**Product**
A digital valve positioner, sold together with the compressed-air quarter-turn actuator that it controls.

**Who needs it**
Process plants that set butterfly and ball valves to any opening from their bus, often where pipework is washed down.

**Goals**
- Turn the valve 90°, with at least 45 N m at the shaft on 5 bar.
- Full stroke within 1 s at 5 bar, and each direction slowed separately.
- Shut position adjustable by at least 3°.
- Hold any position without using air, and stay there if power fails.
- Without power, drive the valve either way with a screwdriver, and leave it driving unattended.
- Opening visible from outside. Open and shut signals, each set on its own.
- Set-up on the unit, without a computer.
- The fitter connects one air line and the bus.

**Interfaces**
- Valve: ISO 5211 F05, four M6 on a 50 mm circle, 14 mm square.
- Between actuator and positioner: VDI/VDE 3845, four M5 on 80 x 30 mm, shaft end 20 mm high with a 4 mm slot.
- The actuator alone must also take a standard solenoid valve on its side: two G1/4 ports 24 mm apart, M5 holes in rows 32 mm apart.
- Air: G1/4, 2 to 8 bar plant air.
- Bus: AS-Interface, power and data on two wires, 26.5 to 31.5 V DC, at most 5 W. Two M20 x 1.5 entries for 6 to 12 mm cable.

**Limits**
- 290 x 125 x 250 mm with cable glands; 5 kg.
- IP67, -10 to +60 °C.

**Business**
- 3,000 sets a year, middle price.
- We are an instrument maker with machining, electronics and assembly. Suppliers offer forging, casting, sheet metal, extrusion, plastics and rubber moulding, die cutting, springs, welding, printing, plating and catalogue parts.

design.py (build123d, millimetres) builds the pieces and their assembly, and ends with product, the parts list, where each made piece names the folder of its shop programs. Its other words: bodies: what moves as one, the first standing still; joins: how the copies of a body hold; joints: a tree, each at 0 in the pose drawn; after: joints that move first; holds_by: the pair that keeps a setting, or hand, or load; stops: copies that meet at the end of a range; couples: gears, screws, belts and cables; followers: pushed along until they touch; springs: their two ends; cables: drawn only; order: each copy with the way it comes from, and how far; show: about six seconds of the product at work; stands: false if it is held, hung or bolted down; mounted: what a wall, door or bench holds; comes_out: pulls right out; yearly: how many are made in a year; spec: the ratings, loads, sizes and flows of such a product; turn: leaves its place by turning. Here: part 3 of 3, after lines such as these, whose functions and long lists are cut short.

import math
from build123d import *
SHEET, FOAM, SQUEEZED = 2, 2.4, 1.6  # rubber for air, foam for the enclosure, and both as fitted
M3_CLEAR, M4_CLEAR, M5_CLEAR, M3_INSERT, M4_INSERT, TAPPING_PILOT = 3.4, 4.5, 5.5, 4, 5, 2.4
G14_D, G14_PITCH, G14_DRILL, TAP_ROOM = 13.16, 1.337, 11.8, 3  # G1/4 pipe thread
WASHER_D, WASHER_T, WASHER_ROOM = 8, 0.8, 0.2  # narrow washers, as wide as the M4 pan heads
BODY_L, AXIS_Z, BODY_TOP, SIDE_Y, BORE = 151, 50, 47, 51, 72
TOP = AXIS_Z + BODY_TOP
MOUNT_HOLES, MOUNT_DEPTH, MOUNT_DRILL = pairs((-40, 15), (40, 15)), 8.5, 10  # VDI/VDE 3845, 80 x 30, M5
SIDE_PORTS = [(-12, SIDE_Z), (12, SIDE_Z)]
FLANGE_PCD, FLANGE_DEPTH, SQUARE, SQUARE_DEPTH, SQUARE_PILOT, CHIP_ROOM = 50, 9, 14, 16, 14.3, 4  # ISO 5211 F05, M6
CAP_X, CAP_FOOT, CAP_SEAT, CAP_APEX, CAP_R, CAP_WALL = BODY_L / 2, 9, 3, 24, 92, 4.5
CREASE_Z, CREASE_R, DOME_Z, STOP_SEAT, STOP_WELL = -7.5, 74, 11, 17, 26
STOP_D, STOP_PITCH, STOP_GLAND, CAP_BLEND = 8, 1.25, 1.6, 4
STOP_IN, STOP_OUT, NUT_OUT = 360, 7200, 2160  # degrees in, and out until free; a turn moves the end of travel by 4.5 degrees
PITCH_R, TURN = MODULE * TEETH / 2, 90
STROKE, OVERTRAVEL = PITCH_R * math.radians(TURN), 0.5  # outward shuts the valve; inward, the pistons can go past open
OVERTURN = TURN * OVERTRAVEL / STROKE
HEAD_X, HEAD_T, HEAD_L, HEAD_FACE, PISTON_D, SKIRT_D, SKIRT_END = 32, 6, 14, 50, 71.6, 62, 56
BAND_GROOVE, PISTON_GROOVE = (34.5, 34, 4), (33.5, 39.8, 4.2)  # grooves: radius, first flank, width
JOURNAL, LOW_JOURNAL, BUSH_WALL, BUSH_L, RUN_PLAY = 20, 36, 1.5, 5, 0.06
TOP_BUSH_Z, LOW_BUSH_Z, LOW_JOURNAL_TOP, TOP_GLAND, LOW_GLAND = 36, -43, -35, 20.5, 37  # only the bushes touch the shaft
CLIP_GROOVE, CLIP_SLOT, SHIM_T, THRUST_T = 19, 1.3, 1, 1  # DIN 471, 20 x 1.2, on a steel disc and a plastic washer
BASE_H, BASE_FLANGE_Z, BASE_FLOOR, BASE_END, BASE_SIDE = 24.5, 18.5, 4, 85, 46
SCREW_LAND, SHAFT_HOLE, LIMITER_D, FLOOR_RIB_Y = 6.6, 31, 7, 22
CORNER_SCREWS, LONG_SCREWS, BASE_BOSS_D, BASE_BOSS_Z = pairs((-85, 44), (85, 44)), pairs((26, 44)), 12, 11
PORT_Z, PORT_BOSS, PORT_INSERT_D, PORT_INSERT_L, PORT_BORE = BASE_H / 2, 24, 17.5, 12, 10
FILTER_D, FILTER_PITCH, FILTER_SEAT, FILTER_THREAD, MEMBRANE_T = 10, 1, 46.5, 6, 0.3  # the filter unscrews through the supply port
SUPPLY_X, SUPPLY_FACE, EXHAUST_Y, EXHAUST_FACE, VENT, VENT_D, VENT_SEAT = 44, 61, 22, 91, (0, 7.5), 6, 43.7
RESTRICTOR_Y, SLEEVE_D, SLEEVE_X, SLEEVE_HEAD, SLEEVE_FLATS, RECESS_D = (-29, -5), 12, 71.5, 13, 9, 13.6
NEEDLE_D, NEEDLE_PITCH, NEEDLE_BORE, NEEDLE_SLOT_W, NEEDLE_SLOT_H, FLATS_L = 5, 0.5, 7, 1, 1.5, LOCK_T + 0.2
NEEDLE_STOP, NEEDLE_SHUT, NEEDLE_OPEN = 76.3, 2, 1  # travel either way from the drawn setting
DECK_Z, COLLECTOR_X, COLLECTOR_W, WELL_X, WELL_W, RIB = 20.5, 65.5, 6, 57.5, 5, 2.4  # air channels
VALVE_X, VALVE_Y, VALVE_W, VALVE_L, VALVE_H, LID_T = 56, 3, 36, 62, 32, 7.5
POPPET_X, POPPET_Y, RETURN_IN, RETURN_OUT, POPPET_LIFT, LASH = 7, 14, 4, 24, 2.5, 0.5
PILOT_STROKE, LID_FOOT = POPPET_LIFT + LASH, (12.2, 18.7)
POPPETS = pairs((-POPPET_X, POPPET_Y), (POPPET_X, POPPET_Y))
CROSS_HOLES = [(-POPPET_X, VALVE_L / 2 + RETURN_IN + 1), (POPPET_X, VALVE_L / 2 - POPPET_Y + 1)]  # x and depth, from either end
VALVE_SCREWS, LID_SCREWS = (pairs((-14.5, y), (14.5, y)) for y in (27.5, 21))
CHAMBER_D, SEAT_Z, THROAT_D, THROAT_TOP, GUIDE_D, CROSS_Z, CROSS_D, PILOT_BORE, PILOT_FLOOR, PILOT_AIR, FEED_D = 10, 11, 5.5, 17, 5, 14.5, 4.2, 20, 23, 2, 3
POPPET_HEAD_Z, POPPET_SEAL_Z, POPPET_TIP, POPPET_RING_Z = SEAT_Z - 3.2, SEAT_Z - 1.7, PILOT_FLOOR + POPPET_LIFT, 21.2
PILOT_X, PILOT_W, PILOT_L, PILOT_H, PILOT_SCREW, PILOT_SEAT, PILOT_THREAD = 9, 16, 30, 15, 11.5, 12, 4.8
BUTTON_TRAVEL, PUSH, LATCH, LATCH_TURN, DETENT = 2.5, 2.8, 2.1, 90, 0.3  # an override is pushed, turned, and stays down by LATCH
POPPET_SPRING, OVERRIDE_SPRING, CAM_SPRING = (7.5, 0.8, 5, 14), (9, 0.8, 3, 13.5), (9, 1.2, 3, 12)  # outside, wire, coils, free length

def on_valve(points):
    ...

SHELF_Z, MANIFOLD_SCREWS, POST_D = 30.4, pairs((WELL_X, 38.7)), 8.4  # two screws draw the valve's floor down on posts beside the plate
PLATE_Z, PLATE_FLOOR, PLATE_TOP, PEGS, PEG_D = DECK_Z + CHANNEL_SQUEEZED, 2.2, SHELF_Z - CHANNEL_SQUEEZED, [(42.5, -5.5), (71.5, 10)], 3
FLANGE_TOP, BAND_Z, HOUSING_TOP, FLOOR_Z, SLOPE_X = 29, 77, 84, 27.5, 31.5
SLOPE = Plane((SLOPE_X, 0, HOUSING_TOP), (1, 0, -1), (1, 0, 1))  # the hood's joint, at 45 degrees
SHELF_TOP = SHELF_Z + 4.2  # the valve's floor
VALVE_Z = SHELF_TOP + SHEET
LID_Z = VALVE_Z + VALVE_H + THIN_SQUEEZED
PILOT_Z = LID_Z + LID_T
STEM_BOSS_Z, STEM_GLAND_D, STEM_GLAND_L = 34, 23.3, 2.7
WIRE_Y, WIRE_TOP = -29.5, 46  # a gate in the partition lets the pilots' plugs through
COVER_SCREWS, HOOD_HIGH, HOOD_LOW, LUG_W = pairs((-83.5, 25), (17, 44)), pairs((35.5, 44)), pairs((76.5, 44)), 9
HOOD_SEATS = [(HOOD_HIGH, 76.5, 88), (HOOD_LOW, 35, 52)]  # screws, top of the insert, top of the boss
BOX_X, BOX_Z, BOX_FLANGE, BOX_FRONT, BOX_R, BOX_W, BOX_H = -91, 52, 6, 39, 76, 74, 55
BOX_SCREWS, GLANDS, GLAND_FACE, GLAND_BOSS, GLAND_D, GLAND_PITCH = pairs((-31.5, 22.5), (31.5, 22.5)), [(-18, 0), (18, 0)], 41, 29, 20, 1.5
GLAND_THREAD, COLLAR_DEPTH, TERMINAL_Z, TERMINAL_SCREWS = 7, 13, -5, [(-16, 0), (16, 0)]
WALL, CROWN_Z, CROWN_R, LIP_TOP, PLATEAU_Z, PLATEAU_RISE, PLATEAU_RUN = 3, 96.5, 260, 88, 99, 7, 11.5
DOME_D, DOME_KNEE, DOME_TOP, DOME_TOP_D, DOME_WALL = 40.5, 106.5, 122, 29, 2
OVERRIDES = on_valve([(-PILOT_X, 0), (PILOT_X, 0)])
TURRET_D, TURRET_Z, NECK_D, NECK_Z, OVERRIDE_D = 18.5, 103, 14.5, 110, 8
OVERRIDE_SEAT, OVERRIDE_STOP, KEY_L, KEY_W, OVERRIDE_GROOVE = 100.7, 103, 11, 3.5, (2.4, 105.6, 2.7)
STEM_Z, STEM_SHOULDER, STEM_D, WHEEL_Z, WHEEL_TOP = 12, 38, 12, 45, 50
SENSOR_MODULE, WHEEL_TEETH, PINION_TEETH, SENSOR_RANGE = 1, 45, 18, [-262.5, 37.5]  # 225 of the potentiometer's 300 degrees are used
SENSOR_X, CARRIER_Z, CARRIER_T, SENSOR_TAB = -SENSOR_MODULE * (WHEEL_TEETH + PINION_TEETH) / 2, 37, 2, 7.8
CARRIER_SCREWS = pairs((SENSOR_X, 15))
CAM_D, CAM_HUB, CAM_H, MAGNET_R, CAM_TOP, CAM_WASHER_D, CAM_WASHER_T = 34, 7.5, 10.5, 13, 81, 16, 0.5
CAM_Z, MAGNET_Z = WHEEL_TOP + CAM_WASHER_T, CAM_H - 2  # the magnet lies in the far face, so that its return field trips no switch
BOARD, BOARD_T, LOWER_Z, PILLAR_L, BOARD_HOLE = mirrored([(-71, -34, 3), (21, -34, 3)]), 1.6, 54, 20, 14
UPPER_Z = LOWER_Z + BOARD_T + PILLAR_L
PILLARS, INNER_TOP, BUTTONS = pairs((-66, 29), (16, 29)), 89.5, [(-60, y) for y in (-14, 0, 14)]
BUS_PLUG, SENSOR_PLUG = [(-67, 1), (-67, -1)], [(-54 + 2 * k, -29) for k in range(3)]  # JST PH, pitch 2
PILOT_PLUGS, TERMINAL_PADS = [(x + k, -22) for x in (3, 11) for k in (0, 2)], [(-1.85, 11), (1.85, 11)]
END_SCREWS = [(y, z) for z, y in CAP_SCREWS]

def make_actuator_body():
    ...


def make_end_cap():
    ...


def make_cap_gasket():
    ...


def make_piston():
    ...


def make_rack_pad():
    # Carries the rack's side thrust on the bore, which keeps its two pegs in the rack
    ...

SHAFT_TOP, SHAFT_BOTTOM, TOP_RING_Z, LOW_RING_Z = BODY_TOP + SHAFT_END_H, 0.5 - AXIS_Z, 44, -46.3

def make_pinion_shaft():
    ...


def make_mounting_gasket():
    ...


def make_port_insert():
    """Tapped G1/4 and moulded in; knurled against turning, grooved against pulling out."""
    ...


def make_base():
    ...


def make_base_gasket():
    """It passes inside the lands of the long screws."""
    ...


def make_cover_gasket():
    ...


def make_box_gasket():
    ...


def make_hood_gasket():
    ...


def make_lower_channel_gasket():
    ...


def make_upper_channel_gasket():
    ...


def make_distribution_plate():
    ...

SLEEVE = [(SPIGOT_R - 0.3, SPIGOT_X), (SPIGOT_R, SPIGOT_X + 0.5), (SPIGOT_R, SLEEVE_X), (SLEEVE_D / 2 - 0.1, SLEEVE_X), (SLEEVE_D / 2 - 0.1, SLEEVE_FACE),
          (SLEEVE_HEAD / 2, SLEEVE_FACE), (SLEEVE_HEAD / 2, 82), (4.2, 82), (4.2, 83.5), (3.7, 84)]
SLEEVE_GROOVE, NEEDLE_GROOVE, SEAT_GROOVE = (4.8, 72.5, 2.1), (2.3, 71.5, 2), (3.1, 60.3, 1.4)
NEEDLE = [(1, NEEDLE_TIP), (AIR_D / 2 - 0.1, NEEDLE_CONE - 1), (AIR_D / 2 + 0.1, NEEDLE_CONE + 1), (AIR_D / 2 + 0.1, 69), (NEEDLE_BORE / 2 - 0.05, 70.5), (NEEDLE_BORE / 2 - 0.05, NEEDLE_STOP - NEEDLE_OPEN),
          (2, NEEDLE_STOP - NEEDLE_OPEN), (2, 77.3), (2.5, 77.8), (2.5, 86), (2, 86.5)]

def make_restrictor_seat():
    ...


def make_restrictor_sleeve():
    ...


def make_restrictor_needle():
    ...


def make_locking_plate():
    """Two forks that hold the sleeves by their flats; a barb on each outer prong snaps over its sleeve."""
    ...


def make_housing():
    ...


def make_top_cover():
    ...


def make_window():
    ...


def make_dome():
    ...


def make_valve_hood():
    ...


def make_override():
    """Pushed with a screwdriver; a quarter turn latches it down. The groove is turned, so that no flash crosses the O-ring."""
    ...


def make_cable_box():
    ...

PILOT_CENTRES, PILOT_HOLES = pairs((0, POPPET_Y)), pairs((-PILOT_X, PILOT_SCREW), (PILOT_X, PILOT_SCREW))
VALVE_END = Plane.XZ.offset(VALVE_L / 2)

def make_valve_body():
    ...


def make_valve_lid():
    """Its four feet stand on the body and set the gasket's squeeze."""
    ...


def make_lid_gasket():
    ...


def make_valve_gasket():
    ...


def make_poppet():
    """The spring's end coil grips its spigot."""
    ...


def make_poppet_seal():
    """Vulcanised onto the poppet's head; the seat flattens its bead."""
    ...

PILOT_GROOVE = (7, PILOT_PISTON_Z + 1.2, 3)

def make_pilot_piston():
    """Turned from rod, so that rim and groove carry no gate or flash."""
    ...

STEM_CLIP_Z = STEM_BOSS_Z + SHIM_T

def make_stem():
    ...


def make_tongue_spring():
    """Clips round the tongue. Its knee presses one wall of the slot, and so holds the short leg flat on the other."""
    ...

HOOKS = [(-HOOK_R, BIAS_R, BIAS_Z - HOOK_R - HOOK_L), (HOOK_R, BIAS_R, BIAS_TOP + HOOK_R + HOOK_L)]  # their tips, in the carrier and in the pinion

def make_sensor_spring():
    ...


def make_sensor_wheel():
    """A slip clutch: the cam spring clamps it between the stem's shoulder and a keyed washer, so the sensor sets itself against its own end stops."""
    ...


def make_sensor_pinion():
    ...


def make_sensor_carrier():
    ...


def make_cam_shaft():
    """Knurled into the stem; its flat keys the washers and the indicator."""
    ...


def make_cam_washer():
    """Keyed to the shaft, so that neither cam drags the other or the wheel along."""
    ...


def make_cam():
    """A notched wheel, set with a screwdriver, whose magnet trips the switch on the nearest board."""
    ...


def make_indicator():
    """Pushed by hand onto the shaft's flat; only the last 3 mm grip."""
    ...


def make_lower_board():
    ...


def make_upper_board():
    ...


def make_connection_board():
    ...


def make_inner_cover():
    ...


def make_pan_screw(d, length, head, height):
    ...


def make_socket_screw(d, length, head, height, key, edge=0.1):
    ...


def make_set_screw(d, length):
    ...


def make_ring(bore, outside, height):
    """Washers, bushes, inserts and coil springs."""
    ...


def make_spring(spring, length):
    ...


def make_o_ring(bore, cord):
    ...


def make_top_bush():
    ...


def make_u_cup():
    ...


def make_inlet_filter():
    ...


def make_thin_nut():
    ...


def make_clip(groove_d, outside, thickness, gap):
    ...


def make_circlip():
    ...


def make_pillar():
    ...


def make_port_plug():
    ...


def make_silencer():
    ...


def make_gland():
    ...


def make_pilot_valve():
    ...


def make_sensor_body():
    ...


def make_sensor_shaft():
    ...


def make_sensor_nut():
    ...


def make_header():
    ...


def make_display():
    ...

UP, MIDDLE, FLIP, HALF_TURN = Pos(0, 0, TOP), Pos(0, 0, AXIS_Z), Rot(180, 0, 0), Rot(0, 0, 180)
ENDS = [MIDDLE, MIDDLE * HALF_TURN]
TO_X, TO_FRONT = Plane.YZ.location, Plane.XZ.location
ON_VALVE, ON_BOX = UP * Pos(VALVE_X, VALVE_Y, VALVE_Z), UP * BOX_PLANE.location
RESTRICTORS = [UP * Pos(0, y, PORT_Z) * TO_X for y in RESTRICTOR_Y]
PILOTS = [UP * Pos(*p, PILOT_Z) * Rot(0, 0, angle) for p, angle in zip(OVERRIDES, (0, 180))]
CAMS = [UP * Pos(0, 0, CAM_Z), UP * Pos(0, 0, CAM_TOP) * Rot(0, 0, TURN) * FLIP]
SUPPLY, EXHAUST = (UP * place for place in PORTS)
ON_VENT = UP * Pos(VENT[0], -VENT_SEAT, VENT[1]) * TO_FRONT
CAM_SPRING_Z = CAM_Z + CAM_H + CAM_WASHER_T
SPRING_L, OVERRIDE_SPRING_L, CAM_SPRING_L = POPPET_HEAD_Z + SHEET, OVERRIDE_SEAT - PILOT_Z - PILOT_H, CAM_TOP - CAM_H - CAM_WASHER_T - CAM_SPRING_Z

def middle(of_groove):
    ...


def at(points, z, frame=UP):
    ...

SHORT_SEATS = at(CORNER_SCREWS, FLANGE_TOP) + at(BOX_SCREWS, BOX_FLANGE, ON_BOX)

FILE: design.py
LONG_SEATS, HIGH_SEATS, LOW_SEATS = at(LONG_SCREWS, HOUSING_TOP), at(HOOD_HIGH, HOOD_SEATS[0][2]), at(HOOD_LOW, HOOD_SEATS[1][2])
MANIFOLD_SEATS, ON_WASHER = at(MANIFOLD_SCREWS, SHELF_TOP), Pos(0, 0, WASHER_T)

if __name__ == "__main__":
    end_cap, cap_gasket, piston, pad = make_end_cap(), make_cap_gasket(), make_piston(), make_rack_pad()
    band, piston_ring = make_clip(2 * BAND_GROOVE[0], BORE - 0.05, BAND_GROOVE[2] - 0.1, 2), make_o_ring(67, 3)
    cap_screw, stop_screw, stop_washer, stop_ring, stop_nut = make_socket_screw(5, 16, 8.5, 5, 4), make_set_screw(8, 25), make_ring(8.4, 22, 1.5), make_o_ring(7, 2), make_thin_nut()
    shim, circlip, plug, plug_ring = make_ring(JOURNAL, 28, SHIM_T), make_circlip(), make_port_plug(), make_o_ring(13, 1.5)
    port_insert, sleeve, needle, seat = make_port_insert(), make_restrictor_sleeve(), make_restrictor_needle(), make_restrictor_seat()
    sleeve_ring, needle_ring, stem_ring = make_o_ring(9.5, 1.5), make_o_ring(4.5, 1.5), make_o_ring(19.5, 2)
    long_insert, short_insert, small_insert = make_ring(4, M4_INSERT, -8), make_ring(4, M4_INSERT, -6), make_ring(3, M3_INSERT, -5)
    m4_washer, m5_washer, mount_screw = make_ring(4.3, WASHER_D, WASHER_T), make_ring(5.3, 10, 1), make_socket_screw(5, 12, 8.5, 5, 4)
    limiter, seat_ring = make_ring(5.3, LIMITER_D, BASE_FLOOR), make_o_ring(6, 1)
    corner_screw, box_screw, high_screw, low_screw = (make_pan_screw(4, length, 8, 3.1) for length in (12, 14, 20, 25))
    long_screw = make_socket_screw(4, 70, 7, 4, 3)
    cover_screw, board_screw, tapping_screw = make_socket_screw(4, 10, 7.6, 2.2, 2.5, 0.45), make_pan_screw(3, 8, 5.6, 2.4), make_pan_screw(2.9, 9.5, 5.5, 2.4)
    valve_screw, lid_screw, pilot_screw, cross_plug = make_socket_screw(3, 45, 5.5, 3, 2.5), make_socket_screw(3, 16, 5.5, 3, 2.5), make_socket_screw(2.5, 16, 4.5, 2.5, 2), make_set_screw(5, 5)
    poppet, poppet_seal, poppet_ring, poppet_spring = make_poppet(), make_poppet_seal(), make_o_ring(3.2, 1), make_spring(POPPET_SPRING, SPRING_L)
    pilot_piston, pilot_seal, pilot, button = make_pilot_piston(), make_u_cup(), make_pilot_valve(), make_ring(0, 6, 3 + BUTTON_TRAVEL)
    override, override_ring, override_spring = make_override(), make_o_ring(4.5, 2), make_spring(OVERRIDE_SPRING, OVERRIDE_SPRING_L)
    cam, cam_washer, magnet, pillar, gland = make_cam(), make_cam_washer(), make_ring(0, 4, 2), make_pillar(), make_gland()
    caps = [end * Pos(CAP_X, 0, 0) * TO_X for end in ENDS]
    assembly = Compound(children=[
        MIDDLE * make_actuator_body(),  # Actuator body-1
        *[end * Pos(CAP_X, 0, 0) * end_cap for end in ENDS],  # End cap
        *[end * Pos(CAP_X + SQUEEZED - SHEET, 0, 0) * TO_X * cap_gasket for end in ENDS],  # Cap gasket
        *[place * cap_screw for cap in caps for place in at(END_SCREWS, CAP_SEAT, cap)],  # Cap screw
        *[end * Pos(HEAD_FACE + STROKE + 25, 0, 0) * TO_X * stop_screw for end in ENDS],  # Stop screw
        *[cap * Pos(0, 0, STOP_SEAT - STOP_GLAND / 2) * stop_ring for cap in caps],  # Stop O-ring
        *[cap * Pos(0, 0, STOP_SEAT) * stop_washer for cap in caps],  # Stop washer
        *[cap * Pos(0, 0, STOP_SEAT + 1.5) * Rot(0, 0, 30) * stop_nut for cap in caps],  # Stop nut
        *[place * plug for place in at(SIDE_PORTS, SIDE_Y, MIDDLE * TO_FRONT)],  # Port plug
        *[place * plug_ring for place in at(SIDE_PORTS, SIDE_Y + 0.6, MIDDLE * TO_FRONT)],  # Port O-ring
        *[end * FLIP * piston for end in ENDS],  # Piston
        *[end * FLIP * pad for end in ENDS],  # Rack pad
        *[end * Pos(BAND_GROOVE[1] + 0.05, 0, 0) * TO_X * band for end in ENDS],  # Guide band
        *[end * Pos(middle(PISTON_GROOVE), 0, 0) * TO_X * piston_ring for end in ENDS],  # Piston O-ring
        MIDDLE * make_pinion_shaft(),  # Pinion shaft-1
        MIDDLE * Pos(0, 0, TOP_BUSH_Z) * make_top_bush(),  # Top bush-1
        MIDDLE * Pos(0, 0, LOW_BUSH_Z) * make_ring(LOW_JOURNAL, LOW_JOURNAL + 2 * BUSH_WALL, BUSH_L),  # Bottom bush-1
        MIDDLE * Pos(0, 0, TOP_RING_Z) * make_o_ring(17, 2),  # Top shaft O-ring-1
        MIDDLE * Pos(0, 0, LOW_RING_Z) * make_o_ring(34.5, 2.5),  # Bottom shaft O-ring-1
        UP * make_ring(JOURNAL + 0.2, 28, THRUST_T),  # Thrust washer-1
        *[UP * Pos(0, 0, z) * shim for z in (THRUST_T, STEM_BOSS_Z)],  # Stop disc
        *[UP * Pos(0, 0, z + 0.05) * circlip for z in (THRUST_T + SHIM_T, STEM_CLIP_Z)],  # Circlip
        UP * Pos(0, 0, SQUEEZED / 2 - SHEET / 2) * make_mounting_gasket(),  # Mounting gasket-1
        UP * make_base(),  # Base-1
        *[place * limiter for place in at(MOUNT_HOLES, 0)],  # Limiter
        *[place * m5_washer for place in at(MOUNT_HOLES, BASE_FLOOR)],  # Mounting washer
        *[place * mount_screw for place in at(MOUNT_HOLES, BASE_FLOOR + 1)],  # Mounting screw
        *[place * port_insert for place in (SUPPLY, EXHAUST)],  # Port insert
        SUPPLY * Pos(0, 0, FILTER_SEAT - SUPPLY_FACE) * make_inlet_filter(),  # Inlet filter-1
        ON_VENT * make_ring(0, VENT_D - 0.2, -MEMBRANE_T),  # Vent membrane-1
        ON_VENT * make_ring(0, VENT_D + 0.08, 2),  # Vent filter-1
        EXHAUST * make_silencer(),  # Silencer-1
        EXHAUST * Pos(0, 0, 3.5) * make_ring(0, 12.5, 2.5),  # Silencer disc-1
        *[place * sleeve for place in RESTRICTORS],  # Restrictor sleeve
        *[place * Pos(0, 0, middle(SLEEVE_GROOVE)) * sleeve_ring for place in RESTRICTORS],  # Sleeve O-ring
        *[place * seat for place in RESTRICTORS],  # Restrictor seat
        *[place * Pos(0, 0, middle(SEAT_GROOVE)) * seat_ring for place in RESTRICTORS],  # Seat O-ring
        *[place * needle for place in RESTRICTORS],  # Restrictor needle
        *[place * Pos(0, 0, middle(NEEDLE_GROOVE)) * needle_ring for place in RESTRICTORS],  # Needle O-ring
        UP * make_locking_plate(),  # Locking plate-1
        UP * Pos(0, 0, (DECK_Z + PLATE_Z - SHEET) / 2) * make_lower_channel_gasket(),  # Lower channel gasket-1
        UP * make_distribution_plate(),  # Distribution plate-1
        UP * Pos(0, 0, (PLATE_TOP + SHELF_Z - SHEET) / 2) * make_upper_channel_gasket(),  # Upper channel gasket-1
        UP * Pos(0, 0, BASE_H - SQUEEZED - 0.4) * make_base_gasket(),  # Base gasket-1
        UP * make_housing(),  # Housing-1
        *[place * long_insert for place in at(CORNER_SCREWS + LONG_SCREWS, BASE_H) + at(MANIFOLD_SCREWS, SHELF_Z) + at(BOX_SCREWS, 0, ON_BOX)],  # Long insert
        *[place * short_insert for place in at(COVER_SCREWS, HOUSING_TOP) + at(HOOD_HIGH, HOOD_SEATS[0][1]) + at(HOOD_LOW, HOOD_SEATS[1][1])],  # Short insert
        *[place * small_insert for place in at(PILLARS, LOWER_Z) + at(on_valve(VALVE_SCREWS), VALVE_Z)],  # Small insert
        *[place * m4_washer for place in SHORT_SEATS + LONG_SEATS + MANIFOLD_SEATS + HIGH_SEATS + LOW_SEATS],  # Washer
        *[place * ON_WASHER * corner_screw for place in SHORT_SEATS[:4]],  # Corner screw
        *[place * ON_WASHER * box_screw for place in SHORT_SEATS[4:]],  # Box screw
        *[place * ON_WASHER * long_screw for place in LONG_SEATS],  # Long screw
        *[place * ON_WASHER * corner_screw for place in MANIFOLD_SEATS],  # Manifold screw
        *[place * ON_WASHER * high_screw for place in HIGH_SEATS],  # Upper hood screw
        *[place * ON_WASHER * low_screw for place in LOW_SEATS],  # Lower hood screw
        ON_VALVE * Pos(0, 0, -SQUEEZED - 0.2) * make_valve_gasket(),  # Valve gasket-1
        ON_VALVE * make_valve_body(),  # Valve body-1
        *[ON_VALVE * turn * VALVE_END.location * Pos(x, CROSS_Z, 0) * cross_plug for turn in (Rot(), HALF_TURN) for x, _ in CROSS_HOLES],  # Cross plug
        *[place * poppet for place in at(POPPETS, 0, ON_VALVE)],  # Poppet
        *[place * poppet_seal for place in at(POPPETS, 0, ON_VALVE)],  # Poppet seal
        *[place * poppet_ring for place in at(POPPETS, POPPET_RING_Z, ON_VALVE)],  # Poppet O-ring
        *[place * poppet_spring for place in at(POPPETS, -SHEET, ON_VALVE)],  # Poppet spring
        *[place * pilot_piston for place in at(PILOT_CENTRES, 0, ON_VALVE)],  # Pilot piston
        *[place * pilot_seal for place in at(PILOT_CENTRES, PILOT_GROOVE[1], ON_VALVE)],  # Pilot seal
        ON_VALVE * Pos(0, 0, VALVE_H - 0.1) * make_lid_gasket(),  # Lid gasket-1
        UP * Pos(VALVE_X, VALVE_Y, LID_Z) * make_valve_lid(),  # Valve lid-1
        *[place * lid_screw for place in at(on_valve(LID_SCREWS), PILOT_Z)],  # Lid screw
        *[place * valve_screw for place in at(on_valve(VALVE_SCREWS), PILOT_Z)],  # Valve screw
        *[place * pilot for place in PILOTS],  # Pilot valve
        *[place * Pos(0, 0, PILOT_H - 3) * button for place in PILOTS],  # Pilot button
        *[place * pilot_screw for place in at(on_valve(PILOT_HOLES), PILOT_Z + PILOT_SEAT)],  # Pilot screw
        *[place * override for place in at(OVERRIDES, 0)],  # Override
        *[place * override_ring for place in at(OVERRIDES, middle(OVERRIDE_GROOVE))],  # Override O-ring
        *[place * override_spring for place in at(OVERRIDES, PILOT_Z + PILOT_H)],  # Override spring
        UP * SLOPE.offset(SQUEEZED - FOAM).location * make_hood_gasket(),  # Hood gasket-1
        UP * make_valve_hood(),  # Valve hood-1
        UP * make_stem(),  # Stem-1
        UP * make_tongue_spring(),  # Tongue spring-1
        *[UP * Pos(0, 0, z) * stem_ring for z in (BASE_H + STEM_GLAND_L / 2, STEM_BOSS_Z - STEM_GLAND_L / 2)],  # Stem O-ring
        UP * make_sensor_wheel(),  # Sensor wheel-1
        UP * Pos(SENSOR_X, 0, 0) * make_sensor_pinion(),  # Sensor pinion-1
        UP * Pos(SENSOR_X, 0, 0) * make_sensor_spring(),  # Sensor spring-1
        UP * make_sensor_carrier(),  # Sensor carrier-1
        UP * Pos(SENSOR_X, 0, CARRIER_Z) * make_sensor_body(),  # Potentiometer-1
        UP * Pos(SENSOR_X, 0, CARRIER_Z) * make_sensor_shaft(),  # Potentiometer shaft-1
        UP * Pos(SENSOR_X, 0, CARRIER_Z + CARRIER_T) * make_sensor_nut(),  # Potentiometer nut-1
        *[place * tapping_screw for place in at(CARRIER_SCREWS, CARRIER_Z + CARRIER_T) + at(TERMINAL_SCREWS, TERMINAL_Z + BOARD_T, ON_BOX)],  # Tapping screw
        UP * make_cam_shaft(),  # Cam shaft-1
        *[place * cam for place in CAMS],  # Cam
        *[place * Pos(MAGNET_R, 0, MAGNET_Z) * magnet for place in CAMS],  # Magnet
        *[UP * Pos(0, 0, z) * cam_washer for z in (WHEEL_TOP, CAM_Z + CAM_H, CAM_SPRING_Z + CAM_SPRING_L)],  # Cam washer
        UP * Pos(0, 0, CAM_SPRING_Z) * make_spring(CAM_SPRING, CAM_SPRING_L),  # Cam spring-1
        UP * Pos(0, 0, CAM_TOP) * HALF_TURN * make_clip(5, 11, 0.7, 4.1),  # E-clip-1
        UP * make_indicator(),  # Indicator-1
        UP * Pos(0, 0, LOWER_Z) * make_lower_board(),  # Lower board-1
        *[place * pillar for place in at(PILLARS, LOWER_Z + BOARD_T)],  # Pillar
        UP * Pos(0, 0, LOWER_Z + BOARD_T) * make_header(),  # Board header-1

        UP * Pos(0, 0, UPPER_Z) * make_upper_board(),  # Upper board-1
        UP * Pos(0, 0, UPPER_Z + BOARD_T) * make_display(),  # Display-1
        UP * make_inner_cover(),  # Inner cover-1
        *[place * board_screw for place in at(PILLARS, UPPER_Z + BOARD_T + 2)],  # Board screw
        UP * Pos(0, 0, HOUSING_TOP + SQUEEZED - FOAM) * make_cover_gasket(),  # Cover gasket-1
        UP * make_top_cover(),  # Top cover-1
        UP * make_dome(),  # Dome-1
        UP * make_window(),  # Window-1
        *[place * cover_screw for place in at(COVER_SCREWS, LIP_TOP)],  # Cover screw
        ON_BOX * Pos(0, 0, TERMINAL_Z) * make_connection_board(),  # Connection board-1
        ON_BOX * Pos(0, 0, SQUEEZED - FOAM) * make_box_gasket(),  # Box gasket-1
        ON_BOX * make_cable_box(),  # Cable box-1
        *[place * gland for place in at(GLANDS, GLAND_FACE, ON_BOX)],  # Cable gland
    ])


def up(x, y, z):
    return [x, y, z + TOP]


def copies(name, count):
    return [f"{name}-{k + 1}" for k in range(count)]


def made(name, material, finish, **more):
    return {name: {"folder": name.lower().replace(" ", "_"), "material": material, "finish": finish, **more}}


def unit(name, sold_as, material, finish, grams, **more):
    return {name: {"bought": sold_as, "material": material, "finish": finish, "grams": grams, **more}}


def thread(male, d, pitch, z0, z1):
    return {"male": male, "d": d, "pitch": pitch, "from": [0, 0, z0], "to": [0, 0, z1]}


def put(names, way=(0, 0, 1), travel=40, **more):
    return {"put": [names] if isinstance(names, str) else names, "from": list(way), "travel": travel, **more}


def group(name, *steps):
    return {"group": name, "steps": list(steps)}


def first(*names):
    return {"put": list(names)}


def wire(colour, *points):
    """An insulated wire through points (x, y, z, direction)."""
    return {"d": 1.2, "finish": f"{colour} plastic", "through": [["frame", up(*p[:3]), list(p[3])] for p in points]}


DARK, RUBBER, WHITE = "#48484a plastic", "black rubber", "white plastic"
RISE, DOWN, RIGHT, LEFT, FRONT, BACK = (0, 0, 1), (0, 0, -1), (1, 0, 0), (-1, 0, 0), (0, -1, 0), (0, 1, 0)
OUTWARD = {1: RIGHT, 2: LEFT}
PILOT_UNIT, SENSOR_UNIT = "piezo pilot valve 3/2, 24 V 0.1 W, 8 bar, with face seals, lead with plug, and a manual button that switches at 1 of its 2.5 mm", "conductive plastic potentiometer 16 mm, 10k linear, D shaft 15, M7, running torque 2 mNm"
SILENCER_UNIT = "flat silencer G1/4 with sintered bronze disc"
POPPET_PILOT, PLUG_Z = {1: 1, 2: 2, 3: 1, 4: 2}, LOWER_Z + BOARD_T + 6
NEEDLE_TURNS = [-360 * NEEDLE_SHUT / NEEDLE_PITCH, 360 * NEEDLE_OPEN / NEEDLE_PITCH]
# Machine screws have a nylon locking patch, the cross plugs a thread sealant, and every sliding seal is greased
STANDARD = {"Cap screw": "ISO4762 M5x16", "Stop screw": "ISO4026 M8x25", "Stop nut": "ISO4035 M8", "Mounting washer": "ISO7089 M5", "Mounting screw": "ISO4762 M5x12",
            "Long insert": "INSERT M4x8", "Short insert": "INSERT M4x6", "Small insert": "INSERT M3x5", "Corner screw": "ISO7045 M4x12", "Manifold screw": "ISO7045 M4x12", "Box screw": "ISO7045 M4x14",
            "Long screw": "ISO4762 M4x70", "Upper hood screw": "ISO7045 M4x20", "Lower hood screw": "ISO7045 M4x25", "Cross plug": "ISO4026 M5x5", "Valve screw": "ISO4762 M3x45",
            "Lid screw": "ISO4762 M3x16", "Pilot screw": "ISO4762 M2.5x16", "Tapping screw": "TAPPING 2.9x9.5", "Board screw": "ISO7045 M3x8", "Magnet": "MAGNET 4x2", "E-clip": "DIN6799 5"}
O_RINGS = {"Stop": "7x2", "Port": "13x1.5", "Piston": "67x3", "Top shaft": "17x2", "Bottom shaft": "34.5x2.5", "Sleeve": "9.5x1.5", "Needle": "4.5x1.5", "Seat": "6x1", "Poppet": "3.2x1", "Override": "4.5x2", "Stem": "19.5x2"}
GASKETS = {"rubber NBR": ["Cap", "Mounting", "Lower channel", "Upper channel", "Valve", "Lid"], "foam": ["Base", "Hood", "Cover", "Box"]}  # the foam is closed-cell EPDM

product = {
    "name": "Electropneumatic positioner on its quarter-turn actuator",
    "yearly": 3000,
    "pieces": {
        **made("Actuator body", "aluminium 6063-T6", "anodised aluminium"), **made("End cap", "aluminium A380", "#3c3c3e paint", threads=[{"male": False, "d": STOP_D, "pitch": STOP_PITCH, "from": [STOP_SEAT - STOP_GLAND, 0, 0], "to": [CAP_SEAT, 0, 0]}]), **made("Piston", "aluminium A380", "aluminium"),
        **made("Rack pad", "acetal (POM)", WHITE), **made("Pinion shaft", "steel C45", "nickel"),
        **made("Base", "PBT-GF30", DARK, threads=[{"male": False, "d": FILTER_D, "pitch": FILTER_PITCH, "from": [SUPPLY_X, -FILTER_SEAT, PORT_Z], "to": [SUPPLY_X, FILTER_THREAD - FILTER_SEAT, PORT_Z]}]),
        **{k: v for name in ("Housing", "Valve hood", "Cable box", "Distribution plate") for k, v in made(name, "PBT-GF30", DARK).items()},
        **{k: v for name in ("Top cover", "Inner cover", "Stem", "Sensor carrier") for k, v in made(name, "PC", DARK).items()},
        **{k: v for material, names in GASKETS.items() for name in names for k, v in made(f"{name} gasket", material, RUBBER).items()},
        **made("Dome", "PC", "clear"), **made("Window", "PC", "clear"), **made("Indicator", "ABS", "#f5ee7a plastic"), **made("Override", "PC", WHITE), **made("Locking plate", "PC", WHITE),
        **made("Port insert", "brass C360", "brass", threads=[thread(False, G14_D, G14_PITCH, 0, -PORT_INSERT_L)]),
        **made("Restrictor sleeve", "brass C360", "nickel", threads=[thread(False, NEEDLE_D, NEEDLE_PITCH, SLEEVE[-1][1], NEEDLE_STOP)]),
        **made("Restrictor needle", "brass C360", "nickel", threads=[thread(True, NEEDLE_D, NEEDLE_PITCH, NEEDLE[-1][1], NEEDLE[-3][1])]),
        **made("Restrictor seat", "brass C360", "brass"), **made("Poppet seal", "rubber NBR", RUBBER), **made("Cam washer", "stainless steel 304", "stainless steel"),
        **made("Tongue spring", "stainless spring steel 301", "stainless steel", flexible=True), **made("Sensor spring", "stainless spring steel 301", "stainless steel"),
        **made("Valve body", "aluminium 6061-T6", "aluminium"), **made("Valve lid", "aluminium 6061-T6", "aluminium"), **made("Poppet", "brass C360", "brass"), **made("Pilot piston", "acetal (POM)", WHITE),
        **made("Sensor wheel", "acetal (POM)", WHITE), **made("Sensor pinion", "PA6", "black plastic"), **made("Cam", "PA6", "red plastic"), **made("Cam shaft", "brass C360", "brass"),
        **{k: v for name in ("Poppet", "Override", "Cam") for k, v in made(f"{name} spring", "stainless steel 304", "stainless steel").items()},
        **{k: v for name in ("Lower", "Upper", "Connection") for k, v in made(f"{name} board", "FR4", "green").items()},
        **{name: {"bought": size, "finish": "stainless steel"} if "ISO" in size else {"bought": size} for name, size in STANDARD.items()},
        **{f"{name} O-ring": {"bought": f"ORING {size}", "material": "rubber NBR"} for name, size in O_RINGS.items()},
        "Cover screw": {"bought": "ISO7380 M4x10", "finish": "black zinc flake"},
        **unit("Washer", "narrow washer M4, NF E 25-514 Z, 8 x 0.8, A2", "stainless steel 304", "stainless steel", 0.2),
        **unit("Stop washer", "large washer 8.4 x 22 x 1.5, A2", "stainless steel 304", "stainless steel", 4),
        **unit("Port plug", "slotted sealing plug G1/4", "PA6", DARK, 2, threads=[thread(True, G14_D, G14_PITCH, 0, -7)]),
        **unit("Guide band", "split piston guide ring 72 x 69 x 4", "PTFE", WHITE, 3, flexible=True),
        **unit("Top bush", "steel-backed bush 20 x 23 x 5, PTFE lining, wrapped to order from 1.5 mm strip, bore chamfered 1 mm at 30 degrees, joint deburred", "zinc steel", "zinc steel", 3.8),
        **unit("Bottom bush", "steel-backed bush 36 x 39 x 5, PTFE lining, wrapped to order from 1.5 mm strip", "zinc steel", "zinc steel", 6.9),
        **unit("Thrust washer", "thrust washer 20.2 x 28 x 1, plastic", "acetal (POM)", WHITE, 0.4), **unit("Pilot seal", "pneumatic piston U-cup 20 x 14 x 2.6, NBR", "rubber NBR", RUBBER, 0.4),
        **unit("Limiter", "compression limiter for M5, 5.3 x 7 x 4, A2", "stainless steel 304", "stainless steel", 0.5),
        **unit("Stop disc", "shim ring DIN 988 20 x 28 x 1, A2", "stainless steel 304", "stainless steel", 2.4),
        **unit("Circlip", "shaft circlip DIN 471 20 x 1.2, groove 19 x 1.3", "spring steel", "blackened spring steel", 1.3),
        **unit("Inlet filter", "slotted screw-in filter thimble M10 x 1, porous sintered bronze, 40 um", "sintered bronze", "brass", 4, threads=[thread(True, FILTER_D, FILTER_PITCH, 0, -4.5)]),
        **unit("Vent filter", "porous sintered bronze vent disc 6 x 2", "sintered bronze", "brass", 0.3), **unit("Vent membrane", "vent patch 5.8 x 0.3, IP67: ePTFE membrane on a self-adhesive polyester ring", "PET", WHITE, 0.01),
        **unit("Silencer", SILENCER_UNIT, "brass C360", "nickel", 12, threads=[thread(True, G14_D, G14_PITCH, 0, -7)]), **unit("Silencer disc", SILENCER_UNIT, "sintered bronze", "brass", 1.5),
        **unit("Pilot valve", PILOT_UNIT, "PBT-GF30", "black plastic", 10), **unit("Pilot button", PILOT_UNIT, "acetal (POM)", WHITE, 0.2),
        **unit("Potentiometer", SENSOR_UNIT, "zinc steel", "zinc steel", 6.5, threads=[thread(True, 7, 0.75, 1, 7)]), **unit("Potentiometer shaft", SENSOR_UNIT, "aluminium", "aluminium", 1.3),
        **unit("Potentiometer nut", SENSOR_UNIT, "nickel brass", "nickel", 0.8, threads=[thread(False, 7, 0.75, 0, 2.5)]),
        **unit("Pillar", "male-female hexagon standoff M3 x 20 + 6, 5.5 across flats, brass", "brass", "nickel", 4.5, threads=[thread(True, 3, 0.5, -0.75, -6), thread(False, 3, 0.5, PILLAR_L, PILLAR_L - 6)]),
        **unit("Board header", "stacking pin header 2.54, 1 x 8, 20 high", "PBT-GF30", "black plastic", 2),
        **unit("Display", "LCD module 2 lines, I2C, 5 V 0.1 W, 56 x 24", "glass", "#9fb08a plastic", 15),
        **unit("Cable gland", "brass cable gland M20 x 1.5, cable 6 to 12 mm, IP68, with O-ring and blanking cap", "brass", "nickel", 45, threads=[thread(True, GLAND_D, GLAND_PITCH, 0, -7)]),
    },
    "bodies": {
        "frame": ["Actuator body-1"],
        "shaft": ["Pinion shaft-1", "Top shaft O-ring-1", "Bottom shaft O-ring-1", *copies("Circlip", 2), "Stem-1", "Tongue spring-1", "Sensor wheel-1", "Cam shaft-1", *copies("Cam washer", 3), "E-clip-1", "Indicator-1", "Cam spring-1"],
        "sensor": ["Potentiometer shaft-1", "Sensor pinion-1"],
        **{f"{body} {k}": [f"{name}-{k}" for name in names] for k in (1, 2) for body, names in {
            "piston": ["Piston", "Rack pad", "Guide band", "Piston O-ring"], "pilot piston": ["Pilot piston", "Pilot seal"], "needle": ["Restrictor needle", "Needle O-ring"],
            "override": ["Override", "Override O-ring"], "stop": ["Stop screw"], "lock nut": ["Stop nut"], "button": ["Pilot button"], "cam": ["Cam", "Magnet"]}.items()},
        **{f"poppet {k}": [f"Poppet-{k}", f"Poppet seal-{k}", f"Poppet O-ring-{k}"] for k in POPPET_PILOT},
    },
    "joins": [
        *[[name, "Actuator body-1", "press"] for name in ("Top bush-1", "Bottom bush-1")],
        *[[name, "Base-1", "press"] for name in ["Vent filter-1", *copies("Long insert", 8)]],  # the inserts are set in hot
        *[[name, "Housing-1", "press"] for name in [*copies("Long insert", 12)[8:], *copies("Short insert", 8), *copies("Small insert", 8)]],
        *[["Base-1", name, "overmould"] for name in copies("Port insert", 2)], *[[f"Poppet seal-{k}", f"Poppet-{k}", "overmould"] for k in POPPET_PILOT],
        *[join for k in (1, 2) for join in ([f"Restrictor seat-{k}", f"Restrictor sleeve-{k}", "press"], ["Locking plate-1", f"Restrictor sleeve-{k}", "snap"])],
        # The membrane, and the gaskets that lie in a cover's seat, are self-adhesive
        *[[name, cover, "glue"] for name, cover in (("Vent membrane-1", "Base-1"), ("Cap gasket-1", "End cap-1"), ("Cap gasket-2", "End cap-2"), ("Hood gasket-1", "Valve hood-1"), ("Box gasket-1", "Cable box-1"), ("Cover gasket-1", "Top cover-1"))],
        ["Circlip-1", "Pinion shaft-1", "snap"], ["Circlip-2", "Stem-1", "snap"],  # spread with pliers
        ["Dome-1", "Top cover-1", "weld"], ["Window-1", "Top cover-1", "weld"],  # by ultrasound
        ["Tongue spring-1", "Stem-1", "clamp"], ["Cam shaft-1", "Stem-1", "press"], ["Indicator-1", "Cam shaft-1", "press"], ["Sensor pinion-1", "Potentiometer shaft-1", "press"],
        *[[f"Magnet-{k}", f"Cam-{k}", "glue"] for k in (1, 2)],
        ["Board header-1", "Lower board-1", "solder"], ["Board header-1", "Upper board-1", "solder"], ["Display-1", "Upper board-1", "solder"],
    ],
    "joints": [
        {"name": "turn", "type": "hinge", "on": "frame", "moves": "shaft", "at": up(0, 0, 0), "axis": DOWN, "range": [-OVERTURN, TURN], "holds_by": "load"},
        {"name": "sensor", "type": "hinge", "on": "frame", "moves": "sensor", "at": up(SENSOR_X, 0, WHEEL_Z), "axis": DOWN, "range": SENSOR_RANGE},
        *[joint for k in (1, 2) for joint in (
            {"name": f"piston {k}", "type": "slide", "on": "frame", "moves": f"piston {k}", "at": [OUTWARD[k][0] * HEAD_X, 0, AXIS_Z], "axis": OUTWARD[k], "range": [-OVERTRAVEL, STROKE]},
            {"name": f"stop {k}", "type": "screw", "on": "frame", "moves": f"stop {k}", "at": [OUTWARD[k][0] * CAP_X, 0, AXIS_Z], "axis": OUTWARD[k], "pitch": STOP_PITCH,
             "range": [-STOP_IN, STOP_OUT], "after": {f"lock nut {k}": STOP_IN}, "comes_out": True, "holds_by": [f"Stop nut-{k}", f"Stop washer-{k}"]},
            {"name": f"lock nut {k}", "type": "screw", "on": f"stop {k}", "moves": f"lock nut {k}", "at": [OUTWARD[k][0] * CAP_X, 0, AXIS_Z], "axis": OUTWARD[k], "pitch": STOP_PITCH,
             "range": [0, NUT_OUT], "comes_out": True, "holds_by": [f"Stop nut-{k}", f"Stop washer-{k}"]},
            {"name": f"pilot {k}", "type": "slide", "on": "frame", "moves": f"pilot piston {k}", "at": up(*on_valve(PILOT_CENTRES)[k - 1], LID_Z), "axis": DOWN, "range": [0, PILOT_STROKE], "holds_by": "load"},
            {"name": f"needle {k}", "type": "screw", "on": "frame", "moves": f"needle {k}", "at": up(BASE_END, RESTRICTOR_Y[k - 1], PORT_Z), "axis": RIGHT, "pitch": NEEDLE_PITCH,
             "range": NEEDLE_TURNS, "holds_by": [f"Needle O-ring-{k}", f"Restrictor sleeve-{k}"]},
            {"name": f"override {k}", "type": "turn-slide", "on": "frame", "moves": f"override {k}", "at": up(*OVERRIDES[k - 1], NECK_Z), "axis": DOWN, "range": {"slide": [0, PUSH], "turn": [0, LATCH_TURN]},
             "after": {f"override {k}.slide": PUSH}},
            {"name": f"button {k}", "type": "slide", "on": "frame", "moves": f"button {k}", "at": up(*OVERRIDES[k - 1], PILOT_Z + PILOT_H), "axis": DOWN, "range": [0, BUTTON_TRAVEL]},
            {"name": f"cam {k}", "type": "hinge", "on": "shaft", "moves": f"cam {k}", "at": up(0, 0, CAM_TOP), "axis": RISE, "holds_by": [f"Cam-{k}", f"Cam washer-{k + 1}"]})],
        *[{"name": f"poppet {k}", "type": "slide", "on": "frame", "moves": f"poppet {k}", "at": up(*on_valve(POPPETS)[k - 1], VALVE_Z + SEAT_Z), "axis": DOWN, "range": [0, POPPET_LIFT]} for k in POPPET_PILOT],
    ],
    "stops": [
        {"joint": "turn", "at": -OVERTURN, "between": ["Piston-1", "Piston-2"]}, {"joint": "turn", "at": TURN, "between": ["Piston-1", "Stop screw-1"]},
        *[stop for k in (1, 2) for stop in (
            {"joint": f"pilot {k}", "at": 0, "between": [f"Pilot piston-{k}", "Valve lid-1"]}, {"joint": f"pilot {k}", "at": PILOT_STROKE, "between": [f"Pilot piston-{k}", "Valve body-1"]},
            {"joint": f"override {k}.slide", "at": 0, "between": [f"Override-{k}", "Valve hood-1"]}, {"joint": f"override {k}.slide", "at": PUSH, "between": [f"Override-{k}", f"Pilot valve-{k}"]},
            {"joint": f"override {k}.turn", "at": LATCH_TURN, "between": [f"Override-{k}", "Valve hood-1"]})],
    ],
    "couples": [
        *[{"follows": f"piston {k}", "drive": "turn", "ratio": STROKE / TURN, "between": [f"Piston-{k}", "Pinion shaft-1"]} for k in (1, 2)],
        {"follows": "sensor", "drive": "turn", "ratio": -WHEEL_TEETH / PINION_TEETH, "between": ["Sensor pinion-1", "Sensor wheel-1"]},
    ],
    "followers": [
        *[{"joint": f"poppet {k}", "between": [f"Poppet-{k}", f"Pilot piston-{pilot}"], "toward": -1} for k, pilot in POPPET_PILOT.items()],
        *[{"joint": f"button {k}", "between": [f"Pilot button-{k}", f"Override-{k}"], "toward": -1} for k in (1, 2)],
    ],
    "springs": [
        *[{"copy": f"Poppet spring-{k + 1}", "from": ["frame", up(*p, SHELF_TOP)], "to": [f"poppet {k + 1}", up(*p, SHELF_TOP + SPRING_L)]} for k, p in enumerate(on_valve(POPPETS))],
        *[{"copy": f"Override spring-{k + 1}", "from": ["frame", up(*p, PILOT_Z + PILOT_H)], "to": [f"override {k + 1}", up(*p, OVERRIDE_SEAT)]} for k, p in enumerate(OVERRIDES)],
        {"copy": "Cam spring-1", "from": ["cam 1", up(0, 0, CAM_SPRING_Z)], "to": ["cam 2", up(0, 0, CAM_SPRING_Z + CAM_SPRING_L)]},
        {"copy": "Sensor spring-1", **{end: [body, up(SENSOR_X + x, y, z)] for end, body, (x, y, z) in zip(("from", "to"), ("frame", "sensor"), HOOKS)}},
    ],
    "cables": [
        *[wire(colour, (BOX_X - TERMINAL_Z, 1.85 * y, BOX_Z + TERMINAL_PADS[0][1], RIGHT), (-75, 1.85 * y, BOX_Z + TERMINAL_PADS[0][1], RIGHT), (x - 3, y, PLUG_Z + 9, RIGHT), (x, y, PLUG_Z, DOWN))
          for colour, (x, y) in zip(("brown", "blue"), BUS_PLUG)],
        *[wire(colour, (SENSOR_X - 16.5, 5 - 5 * k, CARRIER_Z - 3.3, RISE), (x, -12, WHEEL_Z - 2 * k, FRONT), (x, -39, LOWER_Z, RISE), (x, -34, PLUG_Z + 7, BACK), (x, y, PLUG_Z, DOWN))
          for k, (colour, (x, y)) in enumerate(zip(("red", "yellow", "black"), SENSOR_PLUG))],
        *[wire(("red", "black")[k % 2], (OVERRIDES[k // 2][0] + (-3, 3)[k % 2], VALVE_Y - PILOT_L / 2, PILOT_Z + 10, FRONT), (OVERRIDES[k // 2][0] + (-3, 3)[k % 2], WIRE_Y - 2, PILOT_Z - 4, DOWN),
               (37, WIRE_Y - 2, WIRE_TOP - 2 - 1.5 * k, LEFT), (28, WIRE_Y - 2, WIRE_TOP - 2 - 1.5 * k, LEFT), (23.5, WIRE_Y + 3 - 1.5 * k, LOWER_Z, RISE), (20, y, PLUG_Z + 9 - 1.5 * k, LEFT), (x, y, PLUG_Z, DOWN))
          for k, (x, y) in enumerate(PILOT_PLUGS)],
    ],

    "order": [
        first("Actuator body-1"), put("Top bush-1", DOWN, 100), put("Bottom bush-1", DOWN, 20),

        *[step for k in (1, 2) for step in (
            group(f"piston {k}", first(f"Piston-{k}"), put(f"Piston O-ring-{k}", OUTWARD[k]), put(f"Guide band-{k}", OUTWARD[k]), put(f"Rack pad-{k}", (BACK, FRONT)[k - 1], 10)), put(f"@piston {k}", OUTWARD[k], 120))],
        group("pinion", first("Pinion shaft-1"), put("Top shaft O-ring-1"), put("Bottom shaft O-ring-1", DOWN)), put("@pinion", DOWN, 125), put("Thrust washer-1"), put("Stop disc-1"), put("Circlip-1"),
        *[group(f"cap {k}", first(f"End cap-{k}"), put(f"Cap gasket-{k}", OUTWARD[3 - k])) for k in (1, 2)],
        *[put(names, OUTWARD[k]) for k in (1, 2) for names in (f"@cap {k}", copies("Cap screw", 8)[4 * k - 4:4 * k], f"Stop screw-{k}", f"Stop O-ring-{k}", f"Stop washer-{k}", f"Stop nut-{k}")],
        put(copies("Port O-ring", 2), FRONT), put(copies("Port plug", 2), FRONT), put("Mounting gasket-1"),
        group("base", first(*copies("Port insert", 2)), put("Base-1"), put(copies("Long insert", 8)), put(["Inlet filter-1", "Vent membrane-1"], FRONT), put("Vent filter-1", FRONT), put(["Silencer-1", "Silencer disc-1"], RIGHT),
              *[step for k in (1, 2) for step in (
                  group(f"restrictor {k}", first(f"Restrictor needle-{k}"), put(f"Needle O-ring-{k}", LEFT), put(f"Restrictor sleeve-{k}", RIGHT),
                        *[put(f"{name}-{k}", LEFT) for name in ("Sleeve O-ring", "Restrictor seat", "Seat O-ring")]), put(f"@restrictor {k}", RIGHT))],
              put("Locking plate-1", DOWN)),
        put("@base"), put(copies("Limiter", 4)), put(copies("Mounting washer", 4)), put(copies("Mounting screw", 4)), put("Lower channel gasket-1"), put("Distribution plate-1"), put("Upper channel gasket-1"), put("Base gasket-1"),
        group("valve", first("Valve body-1"), put(copies("Cross plug", 4)[:2], FRONT), put(copies("Cross plug", 4)[2:], BACK),
              *[step for k in POPPET_PILOT for step in (group(f"poppet {k}", first(f"Poppet-{k}"), put(f"Poppet seal-{k}"), put(f"Poppet O-ring-{k}")), put(f"@poppet {k}", DOWN))],
              *[step for k in (1, 2) for step in (group(f"pilot piston {k}", first(f"Pilot piston-{k}"), put(f"Pilot seal-{k}")), put(f"@pilot piston {k}"))],
              put("Lid gasket-1"), put("Valve lid-1"), put(copies("Lid screw", 4)), *[put([f"Pilot valve-{k}", f"Pilot button-{k}"]) for k in (1, 2)], put(copies("Pilot screw", 4)), put(copies("Poppet spring", 4), DOWN)),
        group("housing", first("Housing-1"), put(copies("Short insert", 8) + copies("Small insert", 8), travel=60), put(copies("Long insert", 12)[8:], LEFT), put("Valve gasket-1", travel=60), put("@valve", travel=70),
              put(copies("Valve screw", 4), travel=60), put("Stem O-ring-1", DOWN), put("Stem O-ring-2", travel=60),
              group("stem", first("Stem-1"), put("Cam shaft-1"), put("Tongue spring-1", DOWN)), put("@stem", DOWN, 100), put("Stop disc-2", travel=80), put("Circlip-2", travel=80)),
        put("@housing"), put(copies("Washer", 4) + copies("Washer", 12)[8:], travel=70), put(copies("Corner screw", 4) + copies("Long screw", 2) + copies("Manifold screw", 2), travel=80),
        # The pinion is wound against its spring and held while the wheel goes into mesh
        group("sensor", first("Sensor carrier-1"), put(["Potentiometer-1", "Potentiometer shaft-1"], DOWN), put("Potentiometer nut-1"), put("Sensor spring-1"), put("Sensor pinion-1")),
        put("@sensor", travel=70), put(copies("Tapping screw", 2), travel=60), put("Sensor wheel-1", travel=80), put("Cam washer-1", travel=70),
        group("lower board", first("Lower board-1"), put("Board header-1")), put("@lower board", travel=70), put(copies("Pillar", 4)),
        *[group(f"cam {k}", first(f"Cam-{k}"), put(f"Magnet-{k}", (RISE, DOWN)[k - 1])) for k in (1, 2)], *[put(name, travel=70) for name in ("@cam 1", "Cam washer-2", "Cam spring-1", "Cam washer-3", "@cam 2")],
        group("upper board", first("Upper board-1"), put("Display-1")), put("@upper board"), put("E-clip-1", LEFT, 12), put("Inner cover-1"), put(copies("Board screw", 4)), put("Indicator-1"),
        put("Connection board-1", LEFT), put(copies("Tapping screw", 4)[2:], LEFT), group("box", first("Cable box-1"), put("Box gasket-1", RIGHT)), put("@box", LEFT),
        put(copies("Washer", 8)[4:], LEFT, 50), put(copies("Box screw", 4), LEFT, 60), put(copies("Cable gland", 2), LEFT), put(copies("Override spring", 2)),
        group("hood", first("Valve hood-1"), put("Hood gasket-1", DOWN, 70),
              *[step for k in (1, 2) for step in (group(f"override {k}", first(f"Override-{k}"), put(f"Override O-ring-{k}")), put(f"@override {k}", DOWN, 90))]), put("@hood", travel=80),
        put(copies("Washer", 16)[12:], travel=60), put(copies("Upper hood screw", 2) + copies("Lower hood screw", 2), travel=80),
        group("cover", first("Top cover-1"), put("Dome-1", DOWN), put("Window-1", DOWN), put("Cover gasket-1", DOWN)), put("@cover"), put(copies("Cover screw", 4)),
    ],
    "show": [
        {"move": {"override 1.slide": PUSH, "pilot 1": PILOT_STROKE}, "seconds": 0.4}, {"move": {"turn": TURN}, "seconds": 2}, {"move": {"override 1.slide": 0, "pilot 1": 0}, "seconds": 0.4},
        {"move": {"override 2.slide": PUSH, "pilot 2": PILOT_STROKE}, "seconds": 0.4}, {"move": {"turn": 0}, "seconds": 2}, {"move": {"override 2.slide": 0, "pilot 2": 0}, "seconds": 0.4},
    ],
    "spec": {
        "size": [256, 112, TOP + DOME_TOP], "volts": 30, "watts": 4, "ip": 67,
        "mates": [["Port insert-1", "G1/4"], ["Port insert-2", "G1/4"], ["Cable box-1", "M20x1.5"], ["Actuator body-1", f"PCD {FLANGE_PCD}"]],
        "flows": [
            {"of": "air", "bar": 8, "in": up(SUPPLY_X, -27, PORT_Z), "out": [25, 0, AXIS_Z + 25], "open": {"pilot 1": PILOT_STROKE}, "shut": {"pilot 1": 0}, "bore": 3.5},
            {"of": "air", "bar": 8, "in": up(SUPPLY_X, -27, PORT_Z), "out": [65, 0, AXIS_Z + 25], "open": {"pilot 2": PILOT_STROKE}, "shut": {"pilot 2": 0}, "bore": 3.5},
            {"of": "air", "bar": 8, "in": [65, 0, AXIS_Z + 25], "out": up(EXHAUST_FACE - 9, EXHAUST_Y, PORT_Z), "open": {"pilot 1": PILOT_STROKE, "needle 1": NEEDLE_TURNS[1]}, "shut": {"pilot 1": 0}, "bore": 3}],
        "loads": [{"in": "Actuator body-1", "bar": 8}, {"in": "Valve body-1", "bar": 8}, {"joint": "turn", "newton_metres": 104}],
    },
    "stands": False,
    "mounted": ["Actuator body-1"],
}
